**Kick-off memo: caged ball toy quadcopter**

Our toy customers want a small flying ball that children can play indoor football with. It is a remote-controlled quadcopter inside an open ball-shaped cage, and it should read as a football from across a room. We plan 100,000 a year. It is a cheap product, so cost leads most choices. We have our own production and assembly lines and can pay for tooling that a year's run will carry, but every extra tool needs a reason.

**Size, mass and flight**
- No more than 180 mm across in any direction. It stands upright on a flat floor for take-off.
- Flying mass up to 65 g, battery included.
- Supply of 3.7 V nominal, which our chargers serve.
- 0.09 h (5.4 minutes) of hover on a charge.
- Net lift of at least 1.3 times its weight at half charge.
- It holds its height when the player lets go of the stick.
- 2.4 GHz radio link, good to 25 m. Handset and charger are separate projects.

**Rough use**
- It will hit walls and furniture at up to 2 m/s. The cage should take no lasting bend, and the blades should touch nothing.
- A blocked propeller must stop by itself within half a second.
- Homes and sports halls, from dry winter air to humid summer air.

**Battery**
- A child changes it without tools, with no more than 10 N of finger force.
- The bare cell is never handled.
- Fitted the wrong way up, even when forced with 30 N, it must not connect.

**Service**
- Our repair desk must be able to replace a motor with hand tools.

Please come back with a layout, the parts, how each is made, and a plain verdict on every target above.

## Design

**What the numbers ask for**

Mass governs everything. The pieces sum to about 57 g: cage 13.3, frame and motor caps 9.2, cover and battery housing 7.1, motors 12.8, propellers 0.8, board and contacts 3, cell 10, screws 0.9. Wires and solder bring it to about 58.5 g. A net lift of 1.3 times that is 76 g. If cage and arms cost a tenth of the thrust, the rotors must make 85 g at half charge.

The hard load case is the wall. At 2 m/s the craft carries 0.5 × 0.0585 × 2² = 0.117 J.

**Four small rotors in a ball**

A coaxial pair of large rotors would hover on less power, but needs servos and linkages, or further rotors, to fly sideways. Four fixed rotors steer by speed alone, so the only moving parts in flight are four shafts. Diagonal rotors share a hand, which cancels their torques.

The ball is 160 mm across and 140 mm high, cut flat at both ends so that it stands on a ring. The propellers are 48.5 mm across on a 43.4 mm radius. Their tips clear each other by 13 mm, the cage shell by 11 mm and the nearest seam block by about 7 mm. A 180 mm ball with the same struts would flex about 1.4 times as far (1.125³), so I don't use the full limit.

**Motors and cell**

Each rotor lifts about 16 g in hover, losses included. Ideal power is 0.159 N × 6.0 m/s = 0.95 W. I estimate 3.7 A for all four, or 3.4 W each, which is a believable 28 % for small blades and brushed motors.

The motor is a 7 × 20 mm coreless type with a 0.8 mm shaft, driving the propeller directly. The propeller needs about 1.1 mN·m at 31,000 rpm; the motor stalls at 3 mN·m. The motor's own two bushes carry the rotor. An 8.5 mm can of the same length would weigh about 1.5 times as much. That adds 6 g in all and uses up the mass limit.

Full throttle takes 4 × 1.9 = 7.6 A. The 400 mAh, 25 C cell gives 10 A. The controller holds each motor to 2 A, the rating of its plug.

**A football that comes out of one mould**

The cage follows a football's pentagons and hexagons, with a pentagon at each pole opened into a ring. A flat split would put a bar across the cells at the equator. I split it along a zigzag of cell edges instead, so that both halves are the same piece, one turned over and set round by 36°. One mould serves 200,000 halves a year.

It is black PP, drawn along the pole, with the mould halves shutting off in every window. PA6 would add about 3 g (13.3 × 1.13 / 0.90 = 16.7 g). Struts are 2.6 mm wide and 1.1 mm thick.

**Carrying knocks from five blocks to four motors**

The seam has five low blocks, and there are four arms. A ring of 85.6 mm mean diameter joins them: five legs run out from it to the blocks, and the motor pods sit on it. Box, arms, pods, ring and legs are one PA6 moulding, because separate arms would need joints in the crash path. The ring is an angle in section, 5.5 mm high with a 1.1 mm web.

PA6 swells in humid air and PP hardly does. Each leg therefore ends in a slot of 2.8 × 3.4 mm on a 2.6 mm post. That leaves 0.4 mm either way along the leg, or 0.5 % of the 74.8 mm radius, and 0.1 mm sideways. The five slots together keep the frame centred.

**Motors held without screws**

Each can is pressed up between four crush ribs, 6.8 mm across the crests, against the pod's roof. The roof takes the thrust. A snap-on cap below stops the motor from dropping out in a crash and leads its wires into the arm. Slots in the cap and vents in the pod let air past the can, which turns about 7.0 − 3.6 = 3.4 W into heat at full throttle.

**A battery a child can change**

A pouch on a lead with a plug would have its wires pulled at every change. Instead the cell is welded into a PA6 drawer and lid with two brass plates at the tail. Two phosphor bronze leaf springs hang from the board and press on the plates. A leaf 4 × 0.35 mm and 13.5 mm long, bent 0.9 mm, gives about 1.7 N.

The pack slides out through a pentagon at the nose. Its latch is a strip 11 × 1.4 mm with a 1.0 mm barb. Lifting the barb takes about 4 N at the pad with moist nylon (E 1,400 MPa) and about 7.5 N with dry nylon. The thumb pushes against a fixed grip on the lid.

Upside down, two ribs on the lid drop into the holder's air slots and butt on their ends, 9.5 mm short of home. At 30 N the bearing stress is 30 / (2 × 0.7 × 0.9) = 24 MPa, close to what PP bears.

**Control and cover**

One board carries the radio, controller, inertial sensor, barometer and motor drivers. The barometer holds height, under an open-celled foam pad that breathes but damps gusts. The aerial is 30 mm of wire, about a quarter wave at 2.4 GHz. A shunt for each motor lets the controller see a jam. A jammed motor draws about 5 A × duty and a turning one at most 1.9 A × duty, so more than 3 A × duty for 0.1 s stops all four. The 2 A limit alone would miss a jam below 2 / 5 = 40 % duty.

A driver transistor that fails shorted would keep its motor running. A fifth transistor, in the motors' common return, therefore opens at every such stop, and also when a motor draws current at zero duty for 0.1 s. At 2 mΩ it drops only 0.015 V at 7.6 A.

The cover snaps on by two straps. Its 0.6 mm PA6 wall also forms the power button, a tongue cut free by a slot.

**Making it**

At 100,000 a year every plastic piece is injection moulded. There are nine moulds, none with side cores: windows and catches are shaped so that cavity and core meet in them. The contacts are stamped. Motors, cell, switch, barometer, plugs and 17 tapping screws of one size are bought.

**Assembly and repair**

1. Press in the motors, lay their leads in the arms and snap on the caps.
2. Screw in the tested board and plug in the motors.
3. Screw on the battery holder, snap on the cover and press on the propellers.
4. Lay the craft in one cage half, add the other, and drive five screws from each side.
5. Solder the cell's leads to the two plates, lay them in the drawer, weld on the lid and slide in the pack.

To replace a motor, undo the ten cage screws, take off propeller, cover and cap, and unplug it.

**Check against the brief**

- Size: met, 160 × 160 × 140 mm against 180 mm, standing on its end ring.
- Mass: met by sum, 58.5 g of the 65 g allowed.
- Supply: met, 3.7 V.
- Hover: 3.7 A × 0.09 h = 0.33 Ah of 0.40 Ah. To be tested.
- Lift: an estimated 93 g at half charge, less a tenth, is 1.43 times the weight. To be tested.
- Height hold and 25 m radio link: to be tested.
- Bump at 2 m/s: missed. I estimate that the end ring yields at about 8.5 N. Absorbing 0.117 J below that takes 28 mm of give, and the blades have 7 to 11 mm. Struts half as thick again would bear about 18 N for 6 g more. They would still need 14 mm, and lift would fall to the 1.3 limit. As drawn, hard knocks may bend the cage or push a strut into a blade. It needs a stronger cage with more room round the blades, within the 180 mm limit, tried against a wall at 2 m/s.
- Blocked propeller: 0.1 s by design at any duty, as a jam's 5 A × duty lies well above the limit of 3 A × duty. To be tested, also at idle, where the currents are small, and for starts that trip it falsely. If a driver transistor fails shorted, the fifth transistor cuts the motors off; to be tested too.
- Humidity: allowed for in latch and contacts; to be tested. The leg slots fall short. PA6 grows about 0.7 % from dry to 50 % humidity, or 0.5 mm at the posts, and more in a humid summer, but the slots give 0.4 mm. They must be made longer before release.
- Battery: cell enclosed, met. Pinch, about 7.5 N with dry nylon by calculation, plus some friction at the barb, and the 30 N wrong-way push: both to be tested. Pushing the pack home without pinching the latch: missed with dry nylon. The barb presses with about 19 N, and its ramp (slope 0.46, friction about 0.2) turns that into 19 × (0.46 + 0.2) / (1 − 0.46 × 0.2) = 14 N, over the 10 N limit. The ramp must be longer and flatter.
- Motor replacement: a screwdriver is enough. How well the crushed ribs grip a second motor is to be tested.
- Football look: the cells follow a football's pattern. Whether struts 2.6 mm wide show it from across a room is to be tried on a sample.
- Cost: not costed. Prices for the nine moulds, the stamping tools and the bought parts are needed before release, to show whether a year's run carries the tooling.
- Finger safety: missed. The cage's windows are wide enough for a child's fingers to reach the blades. Each rotor needs a light grille that keeps fingers out, its gaps to be tried with a child's test finger. Grilles also cost thrust, so the craft must gain less than 5.9 g in all (93 × 0.9 / 1.3 − 58.5), and hover would then take nearly the whole charge. The thicker struts alone add 6 g, so other parts must shed more than the grilles and the ball's extra width add. The model that follows has neither the stronger, wider cage, nor the grilles, nor the lighter parts, the longer leg slots or the flatter latch ramp yet, and all five hold up its release.

design.py (build123d, millimetres) builds the pieces and their assembly, and ends with product, the parts list, where each made piece names the folder of its shop programs. Its other words: bodies: what moves as one, the first standing still; joins: how the copies of a body hold; joints: a tree, each at 0 in the pose drawn; after: joints that move first; flexible: thin and springy; cables: drawn only; order: each copy with the way it comes from, and how far; show: about six seconds of the product at work; comes_out: pulls right out; bends: pressed aside as the other moves; limbs: a latch, tab or flap that bends as part of its piece; yearly: how many are made in a year; spec: the ratings, loads, sizes and flows of such a product; drives: what moves each axis; balances: it walks, flies, swims or balances. Part 1 of 2:

FILE: design.py
"""Caged ball toy quadcopter. The nose points to +y; the power button is at the tail."""
import functools
import math

from build123d import *

DRAFT = 1.0
SHUT_OFF = 3  # the lean of edges along which the halves of a mould pass each other
PLAY = 0.1
INSIDE_R = 0.4  # where floors meet walls

# Tapping screws 1.2 x 4, for plastics
SCREW_D, SCREW_L, SCREW_HEAD_D, SCREW_HEAD_H = 1.2, 4, 2.3, 1
SCREW_PILOT, SCREW_CLEAR, SCREW_BORE = 0.95, 1.3, 2.8
LEAD_IN = 0.3

# Cage: a truncated icosahedron. Junctions are (degrees from the pole, degrees round from a tooth).
BALL_R, BALL_HALF_HEIGHT, SHELL = 80, 70, 1.1
CELLS = 5
SECTOR = 360 / CELLS
OPENING_D = 76.2
STRUT, SEAM_STRUT, CELL_R, WEB_R, STRUT_EDGE_R = 2.6, 2.7, 4, 2, 0.4
PEAK = (41.5, SECTOR / 2)
SHOULDER = (58.3, 13)
FOOT = (81.7, 24.2)
WEB_AT, WEB_TILT = 30.7, 46  # the straight edge of the web under each end ring
HEXAGON_FLAT, PENTAGON_FLAT = 20.2, 20.2  # upright flats, degrees from a cell's middle
SEAM_Z, SEAM_SHIFT, SEAM_R = 11.5, 6.5, 5  # the seam zigzags this far up and down, and this far to each side, with round corners
TRAY_FROM, TRAY_W, TRAY_SPLAY, TRAY_WALL, TRAY_FLOOR, TRAY_R = 72, 19, 0.7, 1.2, 0.9, 1
TRAY_DEPTH = SEAM_STRUT - TRAY_FLOOR
SCREW_CIRCLE_R, BOSS_D, BOSS_H = 74.8, 4.8, 1.6
POST_D, PIN_Y, PIN_D, PIN_H = 2.6, 5.7, 1.1, 1.2
PILOT_DEPTH = 3.7

# Frame. Heights count from the deck: the top of the ring, and the seam under the cover.
DECK_Z = 59
WALL, BOX_WALL = 0.9, 0.7
BODY_W, BODY_L, BODY_R, BOX_DEPTH = 34, 43.5, 1.5, 8
RING_R, RING_W, RING_H = 42.8, 1.9, 5.5
RING_WEB, RING_LIP = 1.1, 1  # the ring is an angle: an upright web, and a lip that points inward
LEG_W, LEG_TIP_H, LEG_BLEND, EYE_D = 3.8, 2.9, 1, 4.8
EYE_SLOT_W, EYE_SLOT_L = POST_D + 2 * PLAY, 3.4  # slots along the legs centre the frame however it and the cage shrink
LEG_SLOT_W, LEG_SLOT_FROM, LEG_SLOT_TO = 2.2, 44, 71
EYE_Z = BALL_HALF_HEIGHT - SEAM_Z - DECK_Z  # the eyes' middle lies in the low seam
NOSE, FIRST_ARM = 90, 45
MOTOR_CIRCLE_R = 43.4
ARM_W, ARM_TOP, ARM_DEPTH, ARM_R, ARM_FROM, ARM_BLEND = 5.4, 3.3, 4.3, 1.5, 17.5, 0.8
CHANNEL_W = 3.8
LAND_Y, LAND_L = 16.2, 7.4  # where each channel opens into the box
POD_D, POD_TOP_D, POD_TOP, POD_ROOF, POD_EDGE_R, POD_HOLE_D = 11, 10.4, 11, 1, 0.7, 5
POD_BORE_D, SEAT_D, SEAT_FROM, SEAT_RIB, SEAT_CREST = 9.2, 6.8, 3.5, 0.75, 0.3  # four crush ribs grip a 7 mm coreless motor
VENT_W, VENT_SILL, VENT_AT = 3, 4.4, 3.9
STRAP_W, STRAP_GAP, STRAP_TOP, STRAP_R = 8.4, 4.4, 3.8, 0.8  # the strap latches on pods and cover
POD_STRAP_IN, POD_STRAP_OUT, POD_STRAP_KNEE, POD_BAR_TOP = 5.55, 7, 1.8, -2.7
CATCH_X, CATCH_W, CATCH_SILL, CATCH_H = -6.45, 2.1, -1.7, 2.3  # the square window in each arm
EAR_Y, EAR_D, EAR_H, EAR_RECESS_D = 24.5, 4.4, 2.7, 1.7
EAR_PILOT_DEPTH, EAR_SEAT = 3.5, 1.3
LUG_W, LUG_OUT, LUG_LAND = 3.8, 0.8, 0.8
FLOOR_WINDOW, WINDOW_R, SPRING_WINDOW, SPRING_WINDOW_Y = (19, 26), 1.5, (13.6, 5.2), -18
LIP_L, LIP_H = 20, 1.2
RAIL_PITCH, RAIL_FROM, RAIL_TO, RAIL_RAMP = 20.4, -11, 21.4, 7  # the rails over the battery pack, ramped from the mouth
NOSE_SCREW_PITCH, NOSE_SCREW_Y, NOSE_POST_TOP = 26.8, 19.5, -4.8  # the holder's screws on each side of its mouth

# Cover
COVER_H, COVER_EDGE_R = 5.2, 1
COVER_WALL = 0.6  # thin enough for the button's tongue to spring
DOME_D, DOME_H, DOME_PITCH, DOME_EDGE_R = 5.7, 2.2, 10.4, 0.4
BUTTON_Y, BUTTON_D, BUTTON_SLOT, TONGUE_W, TONGUE_ROOT_Y = -16.7, 6.4, 0.6, 3.2, -11
PLUNGER_D, PLUNGER_GAP = 1.5, 0.3
COVER_STRAP_T, COVER_STRAP_DROP, COVER_BAR_TOP = 1.2, 5.8, -3.5
KEY_PITCH, KEY_T, KEY_L, KEY_DROP = 16, 0.7, 1.6, 1.5  # ribs that centre the cover in the frame
TOOTH_X, TOOTH_W, TOOTH_TIP_W, TOOTH_H = -4.5, 4, 3, 3  # one tooth on the nose, so that the cover fits one way only
FENCE_H = 1.5  # round the barometer's pad

# Motor cap. Heights count from its rim; +x points away from the body.
CAP_D, CAP_H, CAP_WALL, CAP_EDGE_R = 10.6, 7, 0.7, 0.6
CAP_SLOT_W, CAP_SLOT_TOP, CAP_SLOT_IN = 3.6, -2, 4
DUCT_END, DUCT_R = -7.6, 1.5
CAP_SEAT_R, TAB_W, TAIL_W, BARB, BARB_H, BARB_LAND = 2.3, 3.8, 2.3, 0.65, 2, 0.4
CAP_KEY_W, CAP_KEY_H, CAP_KEY_LEAD = 1.4, 5, (0.5, 1)  # a key in the arm's channel keeps the cap from turning off its barbs

# Battery holder
HOLDER_W, HOLDER_L, HOLDER_H, HOLDER_EDGE_R = 34.6, 44.3, 16, 1
HOLDER_BAND, HOLDER_STEP, TAIL_RIB = 10.3, 0.1, 0.5  # a fine step runs round the holder, and a flat rib down from its ear
HOLDER_WALL = 0.8
HOLDER_FLOOR = -BOX_DEPTH - HOLDER_H + WALL
VENT_SLOT, VENT_PITCH, VENT_Y = (5.5, 25), 9.5, 4.5
GUIDE_H, GUIDE_FROM, GUIDE_FLARE, SILL_TO, STOP_H = 2, -14, 1.2, 27.5, 7
STOP_GAP = 0.6  # behind the latched pack, so that its barb still drops home once the nylon has swollen in room air
WELL_D, WELL_BORE, WELL_R = 4.4, (3.9, 2.9), 1

# Battery pack: a drawer
CELL_W, CELL_L, CELL_T, CELL_GUARD = 20, 25, 10, (16, 2.5, 6)  # 102025 pouch and its protection board
DRAWER_W, DRAWER_H, DRAWER_FROM, DRAWER_TO, DRAWER_WALL = 22, 11.5, -18.5, 13.6, 0.6
DRAWER_TAPER, DRAWER_TAPER_L = 2.5, 4.5  # the leading corners
PACK_H, LID_LIP_H = DRAWER_H + DRAWER_WALL, 0.8
LID_RIB_Y, LID_RIB_H, LID_RIB_L, LID_RIB_LAND = DRAWER_FROM + 1, 1.5, 5, 1.5
WELD_SHEAR = 0.2  # the lid's lip is this much wider than the drawer on each side, and melts into its wall
LATCH_W, LATCH_T, LATCH_ROOT_Y, LATCH_KNEE_Y, LATCH_TIP_Y, LATCH_DROP = 11, 1.4, 14.3, 28.5, 38, 3.5
LATCH_CATCH_Y, LATCH_BARB, LATCH_RAMP, LATCH_BARB_W = 25, 1, 3, 9
LATCH_LIFT = 0.2  # the spring clears the sill, so that the barb always drops home
LATCH_TOP = LATCH_LIFT + LATCH_T
GRIP_W, GRIP_L, GRIP_LIP, GRIP_GAP = 14, 7, 1.5, 6  # the lid's fixed grip stands over the latch's pad, and stops it
GRIP_SKIRT = (6, 3.2, 1.5)  # how deep its sides hang beside the latch: at the root, the heel and the tip
RAIL_Z = HOLDER_FLOOR + PACK_H + 2 * PLAY

# Battery contacts: two leaf springs hang from the board and press on two plates
CONTACT_PITCH, CONTACT_Y, CONTACT_H = 8, DRAWER_FROM + DRAWER_WALL + PLAY, 5
PLATE_W, PLATE_T, PLATE_R, PLATE_FOOT, PLATE_WINDOW_W = 6.9, 0.25, 0.4, 2.5, 5.4
PLATE_H = DRAWER_H - PLATE_FOOT - PLAY
SPRING_W, SPRING_T, SPRING_BEND_R, SPRING_Y, SPRING_SLOPE, SPRING_TAIL = 4, 0.35, 0.7, -20, 30, 2
SPRING_FREE = 4
TINE_W, TINE_H, TINE_HOLE_D, TINE_HOLE_Y = 1.2, 1.6, 1.7, -16.5

# Motors: 720 coreless, 7 x 20 with a 0.8 shaft
MOTOR_D, MOTOR_L, SHAFT_D, SHAFT_OUT = 7, 20, 0.8, 5.7
MOTOR_TOP = POD_TOP - POD_ROOF
CAN_WALL, END_CAP, MAGNET_D, MAGNET_L, NOSE_D, NOSE_H = 0.3, 2.5, 5, 14.5, 2.4, 0.6
COIL_D, COIL_WALL, COIL_L, COMMUTATOR_D = 6.1, 0.35, 15, 1.4

# Propellers: rows are radius, half the chord seen from above, blade angle and thickness.
PROP_Z, HUB_D, HUB_TOP, HUB_BOTTOM = 13.5, 3, 2.2, -2.1
HUB_BORE, HUB_GRIP = 0.9, 0.7  # three flats in the bore crush onto the 0.8 shaft
BLADE = [(0.9, 0.95, 30, 1.0), (2.5, 1.45, 30, 0.9), (5, 2.1, 28, 0.8), (9, 2.9, 22, 0.75), (13, 3.25, 17, 0.7),
         (18, 3.05, 13, 0.7), (21.5, 2.6, 11, 0.7), (23.3, 2.25, 10, 0.7), (24.2, 1.8, 10, 0.7)]
CAMBER = 0.05  # of the chord
BLADE_EDGE = 0.3  # a land at each edge
# Diagonal rotors share a hand, so that their torques cancel.
ROTORS = {"front right": (0, 1, 12), "front left": (1, -1, 0), "rear left": (2, 1, 3), "rear right": (3, -1, 0)}  # arm, hand (1 is anticlockwise), blade angle

# Control board and what stands on it
BOARD_W, BOARD_L, BOARD_T, BOARD_R, BOARD_Y, BOARD_Z = 28, 38, 0.8, 1.5, -1, -4.6
BOARD_SCREWS, BOARD_HOLE_D, BOARD_POST_D = (18, 33), 1.4, 3
BOARD_TOP = BOARD_Z + BOARD_T
SOCKET_CIRCLE_R, SOCKET, SOCKET_WALL, SOCKET_PITCH, MATED_H = 13.5, (3.2, 4.25, 4.2), 0.4, 1.25, 5.7  # Molex PicoBlade
PLUG_GRIP = 0.04  # the motor plug's friction lock
SWITCH, SWITCH_KEY_D, SWITCH_H, SWITCH_TRAVEL = (4.2, 2.8, 1.4), 2, 1.9, 0.25  # C&K KMR2
BAROMETER, BAROMETER_Y, PORT_D = (2, 2.5, 0.95), 14.8, 0.3  # Bosch BMP280
PAD_W, PAD_T, PAD_R = 6, 8, 0.5
AERIAL_PAD = (7.7, -4.9)

ON_FLOOR = (Align.CENTER, Align.CENTER, Align.MIN)
HANGING = (Align.CENTER, Align.CENTER, Align.MAX)


def tan(degrees):
    return math.tan(math.radians(degrees))


def tapered(outline, start, end, angle=DRAFT):
    """The outline drawn from height start to height end, narrowing by the draft angle."""
    with BuildPart() as prism:
        extrude(outline, abs(end - start), dir=(0, 0, 1), taper=angle)
        if end < start:
            mirror(about=Plane.XY, mode=Mode.REPLACE)
    return prism.part.moved(Location((0, 0, start)))


def block(width, length, start, end, at=(0, 0), radius=0, angle=DRAFT, edge=0):
    """A drafted rectangular block, full size at height start. radius rounds its corners, and edge its far face."""
    with BuildSketch() as outline:
        with Locations(at):
            RectangleRounded(width, length, radius) if radius else Rectangle(width, length)
    with BuildPart() as solid:
        add(tapered(outline.sketch, start, end, angle))
        if edge:
            fillet(solid.faces().sort_by(Axis.Z)[-1 if end > start else 0].edges(), edge)
    return solid.part


def turned(*points):
    """A profile of (radius, height) points revolved about z."""
    with BuildPart() as solid:
        with BuildSketch(Plane.XZ):
            Polygon(*points, align=None)
        revolve(axis=Axis.Z)
    return solid.part


def profiled(plane, width, *points):
    """A profile extruded equally to both sides of its plane."""
    with BuildPart() as solid:
        with BuildSketch(plane):
            Polygon(*points, align=None)
        extrude(amount=width / 2, both=True)
    return solid.part


def pilot_hole(mouth, bottom, d=SCREW_PILOT):
    """A cored hole with a lead-in at its mouth."""
    lead = math.copysign(LEAD_IN, bottom - mouth)
    return turned((0, mouth), (d / 2 + LEAD_IN / 2, mouth), (d / 2, mouth + lead), (d / 2, bottom), (0, bottom))


# ---------------------------------------------------------------- cage

def on_ball(down, around):
    down, around = math.radians(down), math.radians(around)
    return BALL_R * Vector(math.sin(down) * math.cos(around), math.sin(down) * math.sin(around), math.cos(down))


def strut_side(a, b, margin=STRUT / 2):
    """The side of the strut from a to b that faces the cell on its left."""
    normal = a.cross(b).normalized()
    return Plane(normal * margin, z_dir=normal)


def meridian_side(around, margin=0):
    return strut_side(on_ball(30, -around), on_ball(90, -around), margin)


def with_mirrored(sides):
    return [*sides, *(Plane((s.origin.X, -s.origin.Y, s.origin.Z), z_dir=(s.z_dir.X, -s.z_dir.Y, s.z_dir.Z)) for s in sides)]


def seam_side(margin=0):
    """The slanted side of the tooth at +x, where it crosses the equator."""
    crossing = on_ball(90, -SECTOR / 4)
    return strut_side(crossing + Vector(0, -SEAM_SHIFT, SEAM_Z).rotate(Axis.Z, -SECTOR / 4), crossing, margin)


def cell_walls():
    """The walls of each kind of window, its middle in degrees from the pole, and its turn from a tooth."""
    peak, shoulder, foot = (on_ball(down, -around) for down, around in (PEAK, SHOULDER, FOOT))
    twin = on_ball(*SHOULDER)
    upper = [Plane(on_ball(WEB_AT, 0), z_dir=(1, 0, -tan(WEB_TILT))), strut_side(shoulder, twin),
             *with_mirrored([meridian_side(PEAK[1], STRUT / 2), strut_side(peak, shoulder)])]
    lower = [strut_side(twin, shoulder), Plane.XY.offset(SEAM_STRUT - SEAM_Z),
             *with_mirrored([strut_side(shoulder, foot), meridian_side(HEXAGON_FLAT), seam_side(SEAM_STRUT)])]
    peak, shoulder, foot = (on_ball(down, around - SECTOR / 2) for down, around in (PEAK, SHOULDER, FOOT))
    pentagon = [Plane.XY.offset(SEAM_STRUT + SEAM_Z), *with_mirrored([strut_side(peak, shoulder), meridian_side(PENTAGON_FLAT), strut_side(shoulder, foot)])]
    return (upper, 44, 0), (lower, 78, 0), (pentagon, 63, SECTOR / 2)


def cell(walls, middle, turn, rounded=True):
    """The cutter of one window: a slab across the shell, trimmed by the walls and rounded in the corners."""
    axis = on_ball(middle, 0).normalized()
    with BuildPart() as cutter:
        with Locations(Plane(axis * 0.88 * BALL_R, x_dir=(0, 1, 0), z_dir=axis)):
            Box(BALL_R, BALL_R, 0.14 * BALL_R, align=ON_FLOOR)
        for wall in walls:
            split(bisect_by=wall, keep=Keep.TOP)
        for radius, at_web in ((CELL_R, False), (WEB_R, True)) if rounded else ():
            corners = [e for e in cutter.edges().filter_by(GeomType.LINE) if abs(e.tangent_at().dot(axis)) > 0.5 and (e.center().Z > 0.8 * e.center().length) == at_web]
            if corners:
                fillet(corners, radius)
    return cutter.part.rotate(Axis.Z, turn)


@functools.cache
def below_seam(reach=1.1 * BALL_R):
    """All that lies under the zigzag seam of one half, out to that radius: five notches, and everything beneath the teeth."""
    with BuildPart() as notch:
        with Locations((0.7 * BALL_R, 0, 0)):
            Box(reach - 0.7 * BALL_R, reach, 2 * SEAM_Z, align=(Align.MIN, Align.CENTER, Align.CENTER))
        for side in with_mirrored([seam_side()]):
            split(bisect_by=side, keep=Keep.TOP)
        mirror(about=Plane.XY, mode=Mode.REPLACE)
    with BuildPart() as below:
        with Locations((0, 0, -SEAM_Z)):
            Cylinder(1.2 * reach, BALL_R, align=HANGING)
        with PolarLocations(0, CELLS, SECTOR / 2):
            add(notch.part)
        corners = below.edges().filter_by(GeomType.LINE).filter_by(lambda e: abs(e.tangent_at().Z) < 0.01 and abs(e.tangent_at().dot(e.center().normalized())) > 0.9)
        fillet(corners, SEAM_R)
    return below.part


def seam_tray(z):
    """Half a seam block: a shallow tray that opens downward and toward the ball's middle."""
    with BuildPart() as tray:
        with BuildSketch(Plane.XY.offset(z)) as plan:
            half, shell = TRAY_W / 2, math.sqrt((BALL_R - SHELL) ** 2 - min(abs(z), abs(z + SEAM_STRUT)) ** 2) + PLAY
            Polygon((TRAY_FROM, -half - 2 * TRAY_R), (BALL_R, -half - 2 * TRAY_R), (BALL_R, half + 2 * TRAY_R), (TRAY_FROM, half + 2 * TRAY_R), align=None)
            Circle(shell, mode=Mode.SUBTRACT)
            Polygon((TRAY_FROM, -half), (BALL_R, -half - TRAY_SPLAY), (BALL_R, half + TRAY_SPLAY), (TRAY_FROM, half), align=None)
            fillet(plan.vertices().filter_by(lambda v: v.X < shell and abs(v.Y) < half + TRAY_R), TRAY_R)
        extrude(amount=SEAM_STRUT)
        with Locations((SCREW_CIRCLE_R, 0, z)):
            Box(BALL_R / 4, TRAY_W - 2 * TRAY_WALL, TRAY_DEPTH, align=ON_FLOOR, mode=Mode.SUBTRACT)
            with GridLocations(0, 2 * PIN_Y, 1, 2):
                Cylinder(POST_D / 2, TRAY_DEPTH, align=ON_FLOOR)
        Sphere(BALL_R - SHELL / 2, rotation=(0, 0, 180), mode=Mode.INTERSECT)
    return tray.part


@functools.cache
def tooth_tray():
    """The tray on a tooth: screw boss above, two locating pins below."""
    top, pin = SEAM_STRUT - SEAM_Z, PIN_D / 2
    with BuildPart() as tray:
        add(seam_tray(-SEAM_Z))
        with Locations((SCREW_CIRCLE_R, 0, top)):
            Cylinder(BOSS_D / 2, BOSS_H, align=ON_FLOOR)
        fillet(tray.edges().filter_by(GeomType.CIRCLE).filter_by(lambda e: abs(e.radius - BOSS_D / 2) < 1e-6), LEAD_IN)
        with Locations((SCREW_CIRCLE_R, 0, top + BOSS_H)):
            CounterBoreHole(SCREW_CLEAR / 2, SCREW_BORE / 2, BOSS_H, BOSS_H + SEAM_STRUT)
        with Locations((SCREW_CIRCLE_R, 0, -SEAM_Z)), GridLocations(0, 2 * PIN_Y, 1, 2):
            add(turned((0, 0), (0, -PIN_H), (pin - LEAD_IN / 2, -PIN_H), (pin, LEAD_IN - PIN_H), (pin, 0)))
    return tray.part


@functools.cache
def notch_tray():
    """The tray in a notch: the post for the screw and two sockets for the pins."""
    tip, post = SEAM_Z - TRAY_DEPTH, POST_D / 2
    with BuildPart() as tray:
        add(seam_tray(SEAM_Z))
        with Locations((SCREW_CIRCLE_R, 0, 0)):
            add(turned((0, tip), (post - LEAD_IN / 2, tip), (post, tip + LEAD_IN), (post, SEAM_Z + TRAY_DEPTH), (0, SEAM_Z + TRAY_DEPTH)))
            add(pilot_hole(tip, tip + PILOT_DEPTH), mode=Mode.SUBTRACT)
            with GridLocations(0, 2 * PIN_Y, 1, 2):
                add(pilot_hole(SEAM_Z, SEAM_Z + TRAY_DEPTH, PIN_D + 2 * PLAY), mode=Mode.SUBTRACT)
    return tray.part.rotate(Axis.Z, SECTOR / 2)


@functools.cache
def make_cage_half():
    with BuildPart() as half:
        Sphere(BALL_R)
        Sphere(BALL_R - SHELL, mode=Mode.SUBTRACT)
        split(bisect_by=Plane.XY.offset(BALL_HALF_HEIGHT), keep=Keep.BOTTOM)
        Cylinder(OPENING_D / 2, BALL_R, align=ON_FLOOR, mode=Mode.SUBTRACT)
        split(bisect_by=Plane.XY.offset(-SEAM_Z - 1), keep=Keep.TOP)
        for window in cell_walls():
            with PolarLocations(0, CELLS):
                add(cell(*window), mode=Mode.SUBTRACT)
        outside = half.faces().filter_by(GeomType.SPHERE).sort_by(lambda face: face.radius)[-1]
        fillet([e for e in outside.edges() if -SEAM_Z < (e @ 0.5).Z < BALL_HALF_HEIGHT - PLAY and e.bounding_box().size.Y > 1e-3], STRUT_EDGE_R)
        add(below_seam(), mode=Mode.SUBTRACT)
        with PolarLocations(0, CELLS):
            add(tooth_tray())
            add(notch_tray())
    return half.part


# ---------------------------------------------------------------- frame

def arm_places(radius=0):
    return [Rot(0, 0, FIRST_ARM + 90 * k) * Pos(radius, 0, 0) for k in range(4)]


def board_screw_places():
    return [(x * BOARD_SCREWS[0] / 2, BOARD_Y + y * BOARD_SCREWS[1] / 2) for x in (-1, 1) for y in (-1, 1)]


def nose_screw_places():
    return [(x * NOSE_SCREW_PITCH / 2, NOSE_SCREW_Y) for x in (-1, 1)]


def arm_bar(width, top, radius, bottom, lean, draft=DRAFT):
    """A bar along +x from the box to the pod, round at its shoulders. lean is its draft under the deck."""
    half = width / 2
    with BuildPart() as bar:
        with BuildSketch(Plane.YZ.offset(ARM_FROM)) as section:
            side = [(half + bottom * tan(lean), bottom), *([(half, 0)] if lean > 0 else []), (half - top * tan(draft), top)]
            Polygon(*side, *[(-y, z) for y, z in reversed(side)], align=None)
            fillet(section.vertices().group_by(Axis.Y)[-1], radius)
        extrude(amount=MOTOR_CIRCLE_R - ARM_FROM)
    return bar.part


@functools.cache
def wire_channel():
    """The channel under an arm, less the lintel of the catch window."""
    with BuildPart() as channel:
        add(arm_bar(CHANNEL_W, ARM_TOP - BOX_WALL, ARM_R - BOX_WALL, -BOX_DEPTH - LIP_H, -DRAFT / 2))
        add(block(CATCH_W + 2 * BOX_WALL, 2 * WALL, ARM_TOP, CATCH_SILL + CATCH_H, (MOTOR_CIRCLE_R + CATCH_X, -CHANNEL_W / 2)), mode=Mode.SUBTRACT)
    return channel.part


@functools.cache
def board_bay():
    """The inside of the box. Round the mouth of each wire channel, its wall leans more."""
    grow, floor = 2 * POD_TOP * tan(DRAFT) - 2 * BOX_WALL, BOX_WALL - BOX_DEPTH
    foot = BODY_W / 2 - BOX_WALL + floor * tan(SHUT_OFF) - PLAY
    with BuildPart() as bay:
        add(block(BODY_W + grow, BODY_L + grow, POD_TOP, floor, radius=BODY_R - BOX_WALL + POD_TOP * tan(DRAFT), edge=INSIDE_R))
        with GridLocations(2 * foot + LAND_L, 2 * LAND_Y, 2, 2):
            add(block(LAND_L, LAND_L, floor, POD_TOP, angle=SHUT_OFF), mode=Mode.SUBTRACT)
    return bay.part


def eye_slot(mouth, top):
    """The slot in a leg's eye for the cage's post, with a lead-in at its mouth."""
    with BuildPart() as slot:
        for z, grow in ((mouth, LEAD_IN), (mouth + LEAD_IN, 0), (top, 0)):
            with BuildSketch(Plane.XY.offset(z)):
                SlotOverall(EYE_SLOT_L + grow, EYE_SLOT_W + grow)
        loft(ruled=True)
    return slot.part


@functools.cache
def brace():
    """The ring with its five legs, each ending in an eye for a seam block."""
    outer, step = RING_R + RING_W / 2, TRAY_FROM - 0.5
    with BuildSketch() as plan:
        Circle(outer)
        with PolarLocations(SCREW_CIRCLE_R / 2, CELLS, NOSE):
            Rectangle(SCREW_CIRCLE_R, LEG_W)
        fillet(plan.vertices().filter_by(lambda v: math.hypot(v.X, v.Y) < outer + 1), LEG_BLEND)
    with BuildPart() as ring:
        add(tapered(plan.sketch, 0, -RING_H))
        inner, web = RING_R - RING_W / 2, outer - RING_WEB
        add(turned((0, 0), (0, -RING_H), (web + (RING_H - RING_LIP) * tan(DRAFT), -RING_H), (web, -RING_LIP), (inner + RING_LIP * tan(DRAFT), -RING_LIP), (inner, 0)), mode=Mode.SUBTRACT)
        eye_bottom = EYE_Z - TRAY_DEPTH
        add(turned((outer + LEG_BLEND, -RING_H), (BALL_R, -RING_H), (BALL_R, eye_bottom), (step, eye_bottom), (step, -LEG_TIP_H)), mode=Mode.SUBTRACT)
        with PolarLocations(0, CELLS, NOSE):
            add(block(LEG_SLOT_TO - LEG_SLOT_FROM, LEG_SLOT_W, -RING_H, -BOX_WALL, ((LEG_SLOT_FROM + LEG_SLOT_TO) / 2, 0), LEG_SLOT_W / 3), mode=Mode.SUBTRACT)
        with PolarLocations(SCREW_CIRCLE_R, CELLS, NOSE):
            add(turned((0, eye_bottom), (EYE_D / 2, eye_bottom), (EYE_D / 2, EYE_Z + TRAY_DEPTH), (0, EYE_Z + TRAY_DEPTH)))
            add(eye_slot(eye_bottom, EYE_Z + TRAY_DEPTH), mode=Mode.SUBTRACT)
    return ring.part


@functools.cache
def strap_gap():
    """The gap between the legs of a pod's strap, open to the top."""
    grow = 2 * (STRAP_TOP - POD_BAR_TOP) * tan(DRAFT)
    return block(POD_STRAP_OUT + grow, STRAP_GAP + grow, STRAP_TOP, POD_BAR_TOP, (POD_STRAP_OUT - 1, 0))


@functools.cache
def pod():
    """A motor pod, still solid, with the strap that holds its cap."""
    with BuildPart() as strap:
        for end in (STRAP_TOP, -RING_H):
            add(block(POD_STRAP_OUT, STRAP_W, 0, end, (POD_STRAP_OUT / 2, 0), radius=STRAP_R))
        slope = Plane((POD_STRAP_OUT, 0, POD_STRAP_KNEE), z_dir=(STRAP_TOP - POD_STRAP_KNEE, 0, POD_STRAP_OUT - POD_STRAP_IN + 1))
        split(bisect_by=slope, keep=Keep.BOTTOM)
        add(strap_gap(), mode=Mode.SUBTRACT)
    with BuildPart() as body:
        add(turned((0, -RING_H), (POD_D / 2 - RING_H * tan(DRAFT), -RING_H), (POD_D / 2, 0), (POD_TOP_D / 2, POD_TOP), (0, POD_TOP)))
        fillet(body.faces().sort_by(Axis.Z)[-1].edges(), POD_EDGE_R)
        add(strap.part)
    return body.part


@functools.cache
def arm_with_pod():
    """An arm, blended into its pod along its sides and back."""
    with BuildPart() as arm:
        add(arm_bar(ARM_W, ARM_TOP, ARM_R, -ARM_DEPTH, DRAFT))
        with Locations((MOTOR_CIRCLE_R, 0)):
            add(pod())
        fillet([e for e in arm.edges(Select.NEW) if (e @ 0.5).Z > PLAY - ARM_DEPTH], ARM_BLEND)
    return arm.part


@functools.cache
def pod_room():
    """The inside of a pod: its bore, less the motor's four ribs, and the notch for the cap's tab. Air passes between the ribs."""
    bore, crest, wall = POD_BORE_D / 2, SEAT_D / 2, POD_TOP_D / 2
    with BuildPart() as rib:
        with BuildSketch():
            side = [(crest, SEAT_CREST / 2), (crest + SEAT_RIB, SEAT_CREST / 2 + SEAT_RIB), (wall, SEAT_RIB)]
            Polygon(*[(x, -y) for x, y in side], *reversed(side), align=None)
        extrude(amount=MOTOR_TOP)
        add(block(POD_D, SEAT_RIB, MOTOR_TOP, 0, (crest, 0), angle=DRAFT / 2), mode=Mode.INTERSECT)
        split(bisect_by=Plane((crest, 0, SEAT_FROM), z_dir=(2, 0, 1)), keep=Keep.TOP)
    with BuildPart() as room:
        add(turned((0, -RING_H), (bore + (RING_H + MOTOR_TOP) * tan(DRAFT / 2), -RING_H), (bore, MOTOR_TOP), (0, MOTOR_TOP)))
        with PolarLocations(0, 4, 45):
            add(rib.part, mode=Mode.SUBTRACT)
        grow = RING_H * tan(DRAFT)
        add(block(POD_STRAP_IN + grow, STRAP_GAP + 2 * grow, -RING_H, 0, ((POD_STRAP_IN + grow) / 2, 0)))
    return room.part


@functools.cache
def vent_grooves():
    """The round-bottomed groove on each side of a pod, which breaks through its wall as a vent."""
    with BuildPart() as groove:
        with BuildSketch(Plane.XZ) as shape:
            half, rise = VENT_W / 2, POD_TOP + 1 - VENT_SILL
            Polygon((-half, VENT_SILL), (half, VENT_SILL), (half + rise * tan(SHUT_OFF), POD_TOP + 1), (-half - rise * tan(SHUT_OFF), POD_TOP + 1), align=None)
            fillet(shape.vertices().group_by(Axis.Y)[0], 0.4 * VENT_W)
        extrude(amount=-POD_D / 2 - 1)
        split(bisect_by=Plane((0, VENT_AT, MOTOR_TOP), z_dir=(0, 1, tan(SHUT_OFF))), keep=Keep.TOP)
        mirror(about=Plane.XZ)
    return groove.part


def catch_groove():
    """The groove that opens the square window in an arm's wall, for the cap's second barb."""
    grow = (POD_TOP - CATCH_SILL) * tan(DRAFT / 2)  # it runs on above the window, so that no side core is needed
    return block(CATCH_W + 2 * grow, 2 + 2 * grow, POD_TOP, CATCH_SILL, (CATCH_X, -CHANNEL_W / 2 - 1 + PLAY), angle=DRAFT / 2)


def ear(start, end):
    """The screw boss on the tail wall of the body."""
    with BuildSketch() as plan:
        with Locations((0, -EAR_Y)):
            Circle(EAR_D / 2)
            Rectangle(EAR_D, EAR_Y - BODY_L / 2 + WALL / 2, align=(Align.CENTER, Align.MIN))
    return tapered(plan.sketch, start, end)


def cover_tooth(thickness, play=0):
    """The tooth that hangs from the cover's nose wall; with play, its notch in the frame."""
    root, tip = TOOTH_W / 2 + play, TOOTH_TIP_W / 2 + play
    across = Plane((TOOTH_X, (BODY_L - COVER_WALL) / 2, 0), x_dir=(1, 0, 0), z_dir=(0, -1, 0))
    return profiled(across, thickness, (-root, 0), (-tip, -TOOTH_H - play), (tip, -TOOTH_H - play), (root, 0))


@functools.cache
def make_frame():
    floor, side = BOX_WALL - BOX_DEPTH, BODY_W / 2
    with BuildPart() as frame:
        add(block(BODY_W, BODY_L, 0, -BOX_DEPTH, radius=BODY_R))
        add(brace())
        with Locations(*arm_places()):
            add(arm_with_pod())
        # The ear for the holder, lugs for the cover, lips that centre the holder and rails that guide the pack
        add(ear(0, -BOX_DEPTH))
        with PolarLocations(0, 2):
            lug = COVER_BAR_TOP + 2 * PLAY
            add(profiled(Plane.XZ, LUG_W, (side - WALL / 2, lug), (side + LUG_OUT, lug), (side + LUG_OUT, lug + LUG_LAND), (side - PLAY, 0), (side - WALL / 2, 0)))
            add(block(BOX_WALL, LIP_L, -BOX_DEPTH, -BOX_DEPTH - LIP_H, (HOLDER_W / 2 - HOLDER_WALL - BOX_WALL / 2 - PLAY, 0)))
        with GridLocations(RAIL_PITCH, 0, 2, 1):
            add(profiled(Plane.YZ, BOX_WALL, (RAIL_FROM, -BOX_DEPTH), (RAIL_FROM + LEAD_IN, RAIL_Z), (RAIL_TO - RAIL_RAMP, RAIL_Z), (RAIL_TO, -BOX_DEPTH)))
        # Rooms
        add(board_bay(), mode=Mode.SUBTRACT)
        with Locations(*arm_places()):
            add(wire_channel(), mode=Mode.SUBTRACT)
        with Locations(*arm_places(MOTOR_CIRCLE_R)):
            add(pod_room(), mode=Mode.SUBTRACT)
            add(vent_grooves(), mode=Mode.SUBTRACT)
            add(catch_groove(), mode=Mode.SUBTRACT)
            Cylinder(POD_HOLE_D / 2, POD_TOP, align=ON_FLOOR, mode=Mode.SUBTRACT)
        add(block(*FLOOR_WINDOW, -BOX_DEPTH, floor, radius=WINDOW_R), mode=Mode.SUBTRACT)
        add(block(*SPRING_WINDOW, -BOX_DEPTH, floor, (0, SPRING_WINDOW_Y), radius=WINDOW_R / 2), mode=Mode.SUBTRACT)
        add(cover_tooth(2 * WALL, 2 * PLAY), mode=Mode.SUBTRACT)
        # Screw holes
        with Locations(*board_screw_places()):
            add(turned((0, floor), (BOARD_POST_D / 2 + PLAY, floor), (BOARD_POST_D / 2, BOARD_Z), (0, BOARD_Z)))
            add(pilot_hole(BOARD_Z, -BOX_DEPTH), mode=Mode.SUBTRACT)
        with Locations(*nose_screw_places()):
            add(turned((0, floor), (BOARD_POST_D / 2 + 2 * PLAY, floor), (BOARD_POST_D / 2 + PLAY, NOSE_POST_TOP), (0, NOSE_POST_TOP)))
            add(pilot_hole(-BOX_DEPTH, NOSE_POST_TOP), mode=Mode.SUBTRACT)
        with Locations((0, -EAR_Y)):
            step, recess = EAR_PILOT_DEPTH - BOX_DEPTH, EAR_RECESS_D / 2
            add(pilot_hole(-BOX_DEPTH, step), mode=Mode.SUBTRACT)
            add(turned((0, 0), (0, step), (recess - PLAY, step), (recess, 0)), mode=Mode.SUBTRACT)
    return frame.part


# ---------------------------------------------------------------- cover

@functools.cache
def cover_room():
    """The inside of the cover and of its two light domes."""
    with BuildPart() as room:
        add(block(BODY_W - 2 * COVER_WALL, BODY_L - 2 * COVER_WALL, 0, COVER_H - COVER_WALL, radius=BODY_R - COVER_WALL, edge=INSIDE_R))
        with GridLocations(DOME_PITCH, 0, 2, 1):
            r, top = DOME_D / 2 - COVER_WALL, COVER_H + DOME_H - COVER_WALL
            add(turned((0, COVER_H - COVER_WALL), (r, COVER_H - COVER_WALL), (r - PLAY / 2, top), (0, top)))
    return room.part


def inside_straps():
    """The room between the cover's two straps, which widens toward their tips."""
    return block(BODY_W + PLAY + 2 * COVER_STRAP_DROP * tan(SHUT_OFF), BODY_L, -COVER_STRAP_DROP, 0, angle=SHUT_OFF)


def arm_notch():
    """The notch in the cover's wall for an arm."""
    return arm_bar(ARM_W + 4 * PLAY, ARM_TOP + PLAY, ARM_R, -PLAY, -SHUT_OFF, SHUT_OFF)


@functools.cache
def make_cover():
    side, ceiling = BODY_W / 2, COVER_H - COVER_WALL
    with BuildPart() as strap:
        add(block(2 * COVER_STRAP_T, STRAP_W, -COVER_STRAP_DROP, STRAP_TOP, (side + 2 * PLAY, 0), angle=DRAFT / 2))
        add(block(4 * COVER_STRAP_T, STRAP_GAP, STRAP_TOP, COVER_BAR_TOP, (side, 0), angle=DRAFT / 2), mode=Mode.SUBTRACT)
        add(inside_straps(), mode=Mode.SUBTRACT)
        chamfer(strap.faces().sort_by(Axis.Z)[0].edges().sort_by(Axis.X)[0], LEAD_IN)
    with BuildPart() as cover:
        add(block(BODY_W, BODY_L, 0, COVER_H, radius=BODY_R, edge=COVER_EDGE_R))
        with GridLocations(DOME_PITCH, 0, 2, 1):
            add(turned((0, COVER_H), (DOME_D / 2, COVER_H), (DOME_D / 2 - PLAY / 2, COVER_H + DOME_H), (0, COVER_H + DOME_H)))
        fillet(cover.edges().group_by(Axis.Z)[-1], DOME_EDGE_R)
        with PolarLocations(0, 2):
            add(strap.part)
        add(cover_room(), mode=Mode.SUBTRACT)
        with Locations(*arm_places()):
            add(arm_notch(), mode=Mode.SUBTRACT)
        # Keys that centre it on the frame
        inside = BODY_L / 2 - BOX_WALL
        with PolarLocations(0, 2), GridLocations(KEY_PITCH, 0, 2, 1):
            add(block(KEY_T + PLAY, KEY_L + 4 * PLAY, ceiling, 0, (0, inside - KEY_L / 2 + PLAY), angle=DRAFT / 2))
            add(block(KEY_T, KEY_L - 2 * PLAY, 0, -KEY_DROP, (0, inside - KEY_L / 2), angle=3))
        add(cover_tooth(COVER_WALL))
        # A fence on the ceiling places the barometer's pad
        room = PAD_W + 2 * PLAY
        add(block(room + 2 * COVER_WALL, room + 2 * COVER_WALL, ceiling, ceiling - FENCE_H, (0, BAROMETER_Y), PAD_R + COVER_WALL))
        add(block(room + PLAY, room + PLAY, ceiling - FENCE_H, ceiling, (0, BAROMETER_Y), PAD_R), mode=Mode.SUBTRACT)
        # The button: a disc on a tongue, cut free by a slot, with a plunger down to the switch
        with BuildSketch(Plane.XY.offset(ceiling)):
            with Locations((0, BUTTON_Y)):
                for grow, mode in ((2 * BUTTON_SLOT, Mode.ADD), (0, Mode.SUBTRACT)):
                    Circle((BUTTON_D + grow) / 2, mode=mode)
                    Rectangle(TONGUE_W + grow, TONGUE_ROOT_Y - BUTTON_Y, align=(Align.CENTER, Align.MIN), mode=mode)
        extrude(amount=COVER_WALL, mode=Mode.SUBTRACT)
        with Locations((0, BUTTON_Y)):
            tip = BOARD_TOP + SWITCH_H + PLUNGER_GAP
            add(turned((0, tip), (PLUNGER_D / 2 - PLAY, tip), (PLUNGER_D / 2, ceiling), (0, ceiling)))
    return cover.part


# ---------------------------------------------------------------- motor cap

TAB_OUT = CAP_D / 2 - PLAY / 2
TAIL_OUT = CHANNEL_W / 2 - PLAY
TAB_CATCH = RING_H + POD_BAR_TOP + 2 * PLAY
TAIL_CATCH = RING_H + CATCH_SILL + 2 * PLAY
DUCT_TOP = RING_H - ARM_DEPTH - PLAY / 2


def cap_body(wall):
    """The cup with its wire duct; with a wall, the room inside them."""
    r, bottom = CAP_D / 2 - wall, wall - CAP_H
    with BuildPart() as duct:
        add(block(-DUCT_END - wall, ARM_W / 2 + TAIL_OUT - 2 * wall, 0, bottom, ((DUCT_END + wall) / 2, (ARM_W / 2 - TAIL_OUT) / 2)))
        fillet(duct.faces().sort_by(Axis.Z)[0].edges().sort_by(Axis.X)[0], DUCT_R - wall)
    with BuildPart() as cup:
        add(turned((0, bottom), (r + bottom * tan(DRAFT), bottom), (r, 0), (0, 0)))
        if not wall:
            fillet(cup.faces().sort_by(Axis.Z)[0].edges(), CAP_EDGE_R)
        add(duct.part)
    return cup.part


def snap_tab(width, inner, outer, catch, barb):
    """A tab that stands on the rim and faces +x, with a slightly narrower barb that is ramped on top and square below."""
    top, land = catch + BARB_H, catch + BARB_LAND
    with BuildPart() as tab:
        add(profiled(Plane.XZ, width, (inner, 0), (outer, 0), (outer, land), (outer - PLAY, top), (inner + PLAY / 2, top)))
        add(profiled(Plane.XZ, width - 2 * catch * tan(SHUT_OFF), (outer - PLAY, catch), (outer + barb, catch), (outer + barb, land), (outer - PLAY, top)))
    return tab.part


def cap_key():
    """A key on the duct's end wall. It bears on the side of the arm's channel that faces the second barb's back, and its foot joins the duct's far wall."""
    x, side = DUCT_END + CAP_WALL / 2, CHANNEL_W / 2 - PLAY / 2
    with BuildPart() as key:
        add(block(CAP_WALL, CAP_KEY_W, 0, CAP_KEY_H, (x, side - CAP_KEY_W / 2)))
        tip = key.faces().sort_by(Axis.Z)[-1]
        chamfer(tip.edges().sort_by(Axis.Y)[-1], *CAP_KEY_LEAD, reference=tip)
        add(block(CAP_WALL, CAP_KEY_W, 0, DUCT_TOP, (x, side)))
    return key.part


def cap_slots():
    """The three air slots in the cup's wall."""
    with BuildPart() as slots:
        with PolarLocations(CAP_SLOT_IN + 1, 3, -90, 270):
            add(block(2, CAP_SLOT_W, -CAP_H, CAP_SLOT_TOP, angle=SHUT_OFF))
    return slots.part


@functools.cache
def make_motor_cap():
    floor, seat = CAP_WALL - CAP_H, RING_H + MOTOR_TOP - MOTOR_L - 2 * PLAY
    with BuildPart() as cap:
        add(cap_body(0))
        add(block(CAP_WALL, TAB_W, 0, CAP_SLOT_TOP, (TAB_OUT - CAP_WALL / 2, 0)))
        add(cap_body(CAP_WALL), mode=Mode.SUBTRACT)
        # Four ribs centre the motor and stop it from dropping
        grip, wall = MOTOR_D / 2 + PLAY, CAP_D / 2 - CAP_WALL / 2
        with PolarLocations(0, 4, 45):
            add(profiled(Plane.XZ, CAP_WALL, (CAP_SEAT_R, floor), (wall, floor), (wall, 0), (grip + LEAD_IN, 0), (grip + PLAY / 2, -2 * LEAD_IN), (grip, seat), (CAP_SEAT_R, seat)))
        add(cap_slots(), mode=Mode.SUBTRACT)
        add(snap_tab(TAB_W, TAB_OUT - CAP_WALL + PLAY, TAB_OUT, TAB_CATCH, POD_STRAP_IN - TAB_OUT + BARB - PLAY))
        with Locations(Location((CATCH_X, 0, 0), (0, 0, -90))):
            add(snap_tab(TAIL_W, TAIL_OUT - CAP_WALL, TAIL_OUT, TAIL_CATCH, BARB - PLAY))
        # The duct's far wall goes on up to the arm
        add(block(-DUCT_END - POD_D / 2 + LEAD_IN, CAP_WALL, 0, DUCT_TOP, ((DUCT_END - POD_D / 2 + LEAD_IN) / 2, (ARM_W - CAP_WALL) / 2)))
        add(cap_key())
    return cap.part


# ---------------------------------------------------------------- battery holder and pack

@functools.cache
def holder_room():
    return block(HOLDER_W - 2 * HOLDER_WALL, HOLDER_L - 2 * HOLDER_WALL, -BOX_DEPTH, HOLDER_FLOOR, radius=BODY_R - HOLDER_WALL + 2 * PLAY, edge=INSIDE_R)


def holder_mouth():
    """The opening in the holder's nose, between the two screw wells, and the room over its sill."""
    grow = 2 * (HOLDER_H - WALL) * tan(SHUT_OFF)
    return block(NOSE_SCREW_PITCH + grow, SILL_TO - NOSE_SCREW_Y + 2 + grow, -BOX_DEPTH, HOLDER_FLOOR, (0, (SILL_TO + NOSE_SCREW_Y) / 2 + 1), angle=SHUT_OFF)


def screw_well(hand):
    """A column in a nose corner of the holder. Its round side is the mouth's jamb."""
    x, reach = hand * NOSE_SCREW_PITCH / 2, (HOLDER_W - NOSE_SCREW_PITCH) / 2
    with BuildSketch() as plan:
        with Locations((x, NOSE_SCREW_Y)):
            Circle(WELL_D / 2)
        with Locations((x + hand * reach / 2, NOSE_SCREW_Y)):
            Rectangle(reach, WELL_D)
    with BuildPart() as column:
        add(tapered(plan.sketch, HOLDER_FLOOR, -BOX_DEPTH, DRAFT / 2))
        add(block(HOLDER_W - HOLDER_WALL, HOLDER_L - 3 * PLAY, -BOX_DEPTH, HOLDER_FLOOR, radius=BODY_R + 2 * PLAY), mode=Mode.INTERSECT)
    return column.part


def well_bore(hand):
    """The pocket up which a driver reaches the screw in that column."""
    at = (hand * (NOSE_SCREW_PITCH + WELL_BORE[0] - WELL_BORE[1]) / 2, NOSE_SCREW_Y)
    return block(*WELL_BORE, -BOX_DEPTH - HOLDER_H, -BOX_DEPTH - EAR_SEAT, at, WELL_R, DRAFT / 2)


def pack_guide():
    """A low wall along the pack's side, which flares out on the sill."""
    x = DRAWER_W / 2 + PLAY
    side = [(x, GUIDE_FROM), (x, NOSE_SCREW_Y + 1), (x + GUIDE_FLARE, SILL_TO - LEAD_IN)]
    with BuildSketch() as plan:
        Polygon(*[(x + HOLDER_WALL, y) for x, y in side], *reversed(side), align=None)
        fillet(plan.vertices().group_by(Axis.Y)[-1], LEAD_IN)
    return tapered(plan.sketch, HOLDER_FLOOR, HOLDER_FLOOR + GUIDE_H)


@functools.cache
def make_battery_holder():
    rim, bottom, tail = -BOX_DEPTH, -BOX_DEPTH - HOLDER_H, -HOLDER_L / 2
    with BuildPart() as holder:
        add(block(HOLDER_W, HOLDER_L, rim, rim - HOLDER_BAND, radius=BODY_R + 2 * PLAY))
        add(block(HOLDER_W - 2 * HOLDER_STEP, HOLDER_L - 2 * HOLDER_STEP, rim, bottom, radius=BODY_R + 2 * PLAY - HOLDER_STEP, edge=HOLDER_EDGE_R))
        add(ear(rim, rim - EAR_H))
        add(block(EAR_D - PLAY, 2 * (TAIL_RIB + WALL), rim, bottom + HOLDER_EDGE_R, (0, tail + WALL)))
        add(holder_room(), mode=Mode.SUBTRACT)
        with Locations(Location((0, -EAR_Y, rim - EAR_H), (180, 0, 0))):
            CounterBoreHole(SCREW_CLEAR / 2, SCREW_BORE / 2, EAR_H - EAR_SEAT, EAR_H)
        # The mouth, and the sill with the window for the latch's barb
        add(holder_mouth(), mode=Mode.SUBTRACT)
        add(profiled(Plane.YZ, NOSE_SCREW_PITCH, (NOSE_SCREW_Y, bottom), (SILL_TO + WALL, bottom), (SILL_TO + WALL, bottom + LEAD_IN), (SILL_TO - LEAD_IN, HOLDER_FLOOR), (NOSE_SCREW_Y, HOLDER_FLOOR)))
        window = LATCH_RAMP + STOP_GAP + 2 * PLAY
        add(block(LATCH_BARB_W + 1, window, bottom, HOLDER_FLOOR, (0, LATCH_CATCH_Y - window / 2 + PLAY / 4), LEAD_IN), mode=Mode.SUBTRACT)
        # A screw well on each side of the mouth hangs the nose from the frame
        for hand in (-1, 1):
            add(screw_well(hand))
            add(well_bore(hand), mode=Mode.SUBTRACT)
        with Locations(*[(x, y, rim) for x, y in nose_screw_places()]):
            Hole(SCREW_CLEAR / 2, EAR_H)
        # Guides, the stop behind the pack, and air slots
        add(pack_guide())
        add(mirror(pack_guide(), Plane.YZ, mode=Mode.PRIVATE))
        back, stop = tail + WALL, DRAWER_FROM + PLAY - STOP_GAP
        add(block(WALL, stop - back + PLAY, HOLDER_FLOOR, HOLDER_FLOOR + STOP_H, (0, (stop + back - PLAY) / 2), angle=DRAFT / 2))
        with Locations((0, VENT_Y)), GridLocations(VENT_PITCH, 0, 2, 1):
            add(block(*VENT_SLOT, bottom, HOLDER_FLOOR, radius=WINDOW_R), mode=Mode.SUBTRACT)
    return holder.part


def drawer_plan(inset=0):
    """The pack seen from above, tapered at its tail so that it finds the holder's mouth."""
    x = DRAWER_W / 2
    side = [(x - DRAWER_TAPER, DRAWER_FROM), (x, DRAWER_FROM + DRAWER_TAPER_L), (x, DRAWER_TO)]
    with BuildSketch() as plan:
        Polygon(*side, *[(-x, y) for x, y in reversed(side)], align=None)
        fillet(plan.vertices(), BODY_R)
        if inset:
            offset(amount=-inset)
    return plan.sketch


@functools.cache
def drawer_shell(wall):
    """The drawer's outside, or with a wall its inside."""
    with BuildPart() as shell:
        add(tapered(drawer_plan(wall), DRAWER_H, wall, DRAFT / 2))
        fillet(shell.faces().sort_by(Axis.Z)[0].edges(), INSIDE_R + DRAWER_WALL - wall)
    return shell.part

def plate_window():
    """A notch in the drawer's tail wall, which a contact plate closes from inside."""
    grow = 2 * (DRAWER_H - PLATE_FOOT) * tan(SHUT_OFF)
    return block(PLATE_WINDOW_W + grow, 3 * DRAWER_WALL + grow, DRAWER_H, PLATE_FOOT, (0, DRAWER_FROM), angle=SHUT_OFF)


def latch_root():
    """The pad that doubles the nose wall over the latch. It widens toward the rim."""
    rise = DRAWER_H - LATCH_TOP
    with BuildPart() as root:
        add(block(2 * LATCH_W, 2 * (LATCH_ROOT_Y - DRAWER_TO + DRAWER_WALL), LATCH_TOP, DRAWER_H, (0, DRAWER_TO - DRAWER_WALL), angle=DRAFT / 2))
        add(block(LATCH_W + 2 * rise * tan(SHUT_OFF), LATCH_W, DRAWER_H, LATCH_TOP, (0, DRAWER_TO), angle=SHUT_OFF), mode=Mode.INTERSECT)
    return root.part


def latch_top():
    """The upper side of the latch: a level spring that steps down to the finger pad."""
    return [(DRAWER_TO - DRAWER_WALL, LATCH_TOP), (LATCH_KNEE_Y + LATCH_T / 2, LATCH_TOP), (LATCH_TIP_Y - GRIP_L + LATCH_T / 2, LATCH_T - LATCH_DROP), (LATCH_TIP_Y, LATCH_T - LATCH_DROP)]


@functools.cache
def make_battery_drawer():
    lip = -LATCH_DROP - GRIP_LIP
    with BuildPart() as drawer:
        add(drawer_shell(0))
        # The latch, with a lip for the finger and a barb that is ramped toward the tail; the nose wall is doubled at its root
        add(profiled(Plane.YZ, LATCH_W, (DRAWER_TO - 2 * DRAWER_WALL, LATCH_LIFT), (LATCH_KNEE_Y, LATCH_LIFT), (LATCH_TIP_Y - GRIP_L, -LATCH_DROP), (LATCH_TIP_Y - LATCH_T, -LATCH_DROP),
                     (LATCH_TIP_Y - LATCH_T + 2 * PLAY, lip), (LATCH_TIP_Y - PLAY, lip), *reversed(latch_top())))
        add(profiled(Plane.YZ, LATCH_BARB_W, (LATCH_CATCH_Y - LATCH_RAMP, LATCH_LIFT), (LATCH_CATCH_Y - BARB_LAND, -LATCH_BARB), (LATCH_CATCH_Y, -LATCH_BARB), (LATCH_CATCH_Y, LATCH_LIFT)))
        add(latch_root())
        add(drawer_shell(DRAWER_WALL), mode=Mode.SUBTRACT)
        # Each contact plate stands on a ledge behind its window, before a rib that takes the spring's force; a fin parts the two
        wall, behind = DRAWER_FROM + DRAWER_WALL / 2, CONTACT_Y + PLATE_T
        with GridLocations(CONTACT_PITCH, 0, 2, 1):
            add(plate_window(), mode=Mode.SUBTRACT)
            add(block(DRAWER_WALL + PLAY, behind + 2 - wall, DRAWER_WALL, PLATE_FOOT, (0, (behind + 2 + wall) / 2), angle=DRAFT / 2))
            add(block(DRAWER_WALL + PLAY / 2, 2 - PLAY, PLATE_FOOT, CONTACT_H + 2, (0, behind + 1 - PLAY / 2), angle=DRAFT / 2))
        add(block(DRAWER_WALL + 2 * PLAY, behind + 1 - wall, DRAWER_WALL, DRAWER_H - 1, (0, (behind + 1 + wall) / 2), angle=DRAFT / 2))
    return drawer.part


GRIP_TOP = LATCH_T - LATCH_DROP + GRIP_GAP + DRAWER_WALL


def grip_hem():
    """The lower edge of the grip's sides."""
    return [(DRAWER_TO, PACK_H - GRIP_SKIRT[0]), (LATCH_TIP_Y - GRIP_L, GRIP_TOP - GRIP_SKIRT[1]), (LATCH_TIP_Y, GRIP_TOP - GRIP_SKIRT[2])]


def grip_body(wall):
    """The lid's grip, a channel that slopes down to a finger pad; with a wall, the room under it."""
    top, pad, heel = PACK_H - wall, GRIP_TOP - wall, LATCH_TIP_Y - GRIP_L
    hem = [(y + side * wall, z - wall) for side, (y, z) in zip((-1, 0, 1), grip_hem())]
    with BuildPart() as grip:
        add(profiled(Plane.YZ, 2 * GRIP_W, *hem, (hem[-1][0], pad), (heel - wall / 2, pad), (LATCH_ROOT_Y + 2 - wall / 2, top), (hem[0][0], top)))
        add(block(GRIP_W - 2 * wall, 4 * LATCH_TIP_Y, -1, PACK_H + 1), mode=Mode.INTERSECT)
    return grip.part


def grip_relief():
    """The leaning back edge of the outer half of each side; the inner half bears on the drawer's nose wall."""
    bottom = PACK_H - GRIP_SKIRT[0] - 1
    with BuildPart() as relief:
        with GridLocations(2 * GRIP_W - 1.5 * DRAWER_WALL, 0, 2, 1):
            add(profiled(Plane.YZ, GRIP_W, (DRAWER_TO, DRAWER_H), (DRAWER_TO, bottom), (DRAWER_TO + (DRAWER_H - bottom) * tan(SHUT_OFF), bottom)))
    return relief.part


@functools.cache
def make_battery_lid():
    # A lip enters the drawer along its sides and nose: the weld's shear joint, with a lead-in that centres the lid under the horn
    with BuildPart() as lip:
        add(tapered(drawer_plan(DRAWER_WALL - WELD_SHEAR), DRAWER_H, DRAWER_H - LID_LIP_H, DRAFT / 2))
        chamfer(lip.faces().sort_by(Axis.Z)[0].edges(), LEAD_IN)
        extrude(drawer_plan(2 * DRAWER_WALL), PACK_H, mode=Mode.SUBTRACT)
        split(bisect_by=Plane.XZ.offset(-DRAWER_FROM - DRAWER_TAPER_L - 1), keep=Keep.BOTTOM)
    with BuildPart() as lid:
        add(tapered(drawer_plan(), DRAWER_H, PACK_H, 20))
        # Two ribs key the pack. Upside down, they drop into the holder's air slots and butt on their ends, well short of the contacts; their ramps lift them out again
        with Locations((0, LID_RIB_Y, PACK_H)), GridLocations(VENT_PITCH, 0, 2, 1):
            add(profiled(Plane.YZ, DRAWER_WALL + PLAY, (0, 0), (LID_RIB_L, 0), (LID_RIB_LAND, LID_RIB_H), (LID_RIB_H * tan(DRAFT), LID_RIB_H)))
        add(grip_body(0))
        add(grip_body(DRAWER_WALL), mode=Mode.SUBTRACT)
        add(grip_relief(), mode=Mode.SUBTRACT)
        add(block(GRIP_W - 5 * PLAY, 3, DRAWER_H, PACK_H, (0, DRAWER_TO)))
        add(block(GRIP_W - 2 * PLAY, WALL, GRIP_TOP, GRIP_TOP + GRIP_LIP, (0, LATCH_TIP_Y - WALL / 2), angle=3))
        add(lip.part)
    return lid.part


def make_contact_plate():
    with BuildPart() as plate:
        with BuildSketch():
            RectangleRounded(PLATE_W, PLATE_H, PLATE_R)
        extrude(amount=PLATE_T)
    return plate.part


def spring_line():
    """The corners (y, z) of a contact spring's middle line as fitted, from its tine to its tail; z counts from the board's underside."""
    foot, tine, slope = -SPRING_T / 2, TINE_HOLE_Y + SPRING_BEND_R / 2, math.radians(SPRING_SLOPE)
    crest_y = CONTACT_Y - SPRING_T / 2 + (SPRING_BEND_R + SPRING_T / 2) * (1 / math.cos(slope) - 1)
    crest_z = HOLDER_FLOOR + CONTACT_H - BOARD_Z
    return [(tine, TINE_H), (tine, foot), (SPRING_Y, foot), (SPRING_Y, crest_z + (crest_y - SPRING_Y) / math.tan(slope)), (crest_y, crest_z),
            (crest_y - SPRING_TAIL * math.sin(slope), crest_z - SPRING_TAIL * math.cos(slope))]


SHOULDER_Y = TINE_HOLE_Y - TINE_HOLE_D / 2


def make_contact_spring():
    """A leaf whose foot is soldered under the board, and anchored through it by a tine."""
    corners = spring_line()
    with BuildPart() as spring:
        with BuildLine(Plane.YZ) as path:
            FilletPolyline(*corners, radius=SPRING_BEND_R + SPRING_T / 2)
        with BuildSketch(Plane.XY.offset(TINE_H)):
            with Locations((0, corners[0][0])):
                Rectangle(SPRING_W, SPRING_T)
        sweep(path=path.line)
        with Locations((0, SHOULDER_Y, 0)), GridLocations(SPRING_W + TINE_W, 0, 2, 1):
            Box(SPRING_W, SPRING_W, 3 * TINE_H, align=(Align.CENTER, Align.MIN, Align.CENTER), mode=Mode.SUBTRACT)
    return spring.part


# ---------------------------------------------------------------- propellers

def propeller(hand):
    """Two twisted, cambered blades on a hub. hand is 1 for anticlockwise from above, -1 for clockwise."""
    with BuildPart() as blade:
        for radius, half, angle, thick in BLADE:
            rise, edge, arch = hand * half * tan(angle), BLADE_EDGE / 2, 2 * half * CAMBER
            with BuildSketch(Plane.YZ.offset(radius)):
                with BuildLine():
                    back = Bezier((-half, edge - rise), (0, 2 * arch + thick - edge), (half, edge + rise))
                    face = Bezier((half, rise - edge), (0, 2 * arch - thick + edge), (-half, -rise - edge))
                    Line(back @ 1, face @ 0)
                    Line(face @ 1, back @ 0)
                make_face()
        loft()
    with BuildPart() as prop:
        add(turned((0, HUB_BOTTOM), (HUB_D / 2, HUB_BOTTOM), (HUB_D / 2, HUB_TOP), (0, HUB_TOP)).rotate(Axis.Z, 90))
        fillet(prop.faces().sort_by(Axis.Z)[-1].edges(), LEAD_IN)
        with PolarLocations(0, 2):
            add(blade.part)
        with BuildSketch(Plane.XY.offset(HUB_BOTTOM)):
            Circle(HUB_BORE / 2)
            RegularPolygon(HUB_GRIP / 2, 3, major_radius=False, mode=Mode.INTERSECT)
        extrude(amount=HUB_TOP - HUB_BOTTOM, mode=Mode.SUBTRACT)
        add(turned((0, HUB_BOTTOM), (HUB_BORE / 2 + LEAD_IN / 2, HUB_BOTTOM), (0, HUB_BOTTOM + 4 * LEAD_IN)), mode=Mode.SUBTRACT)
    return prop.part


@functools.cache
def make_propeller_cw():
    return propeller(-1)


@functools.cache
def make_propeller_ccw():
    return propeller(1)
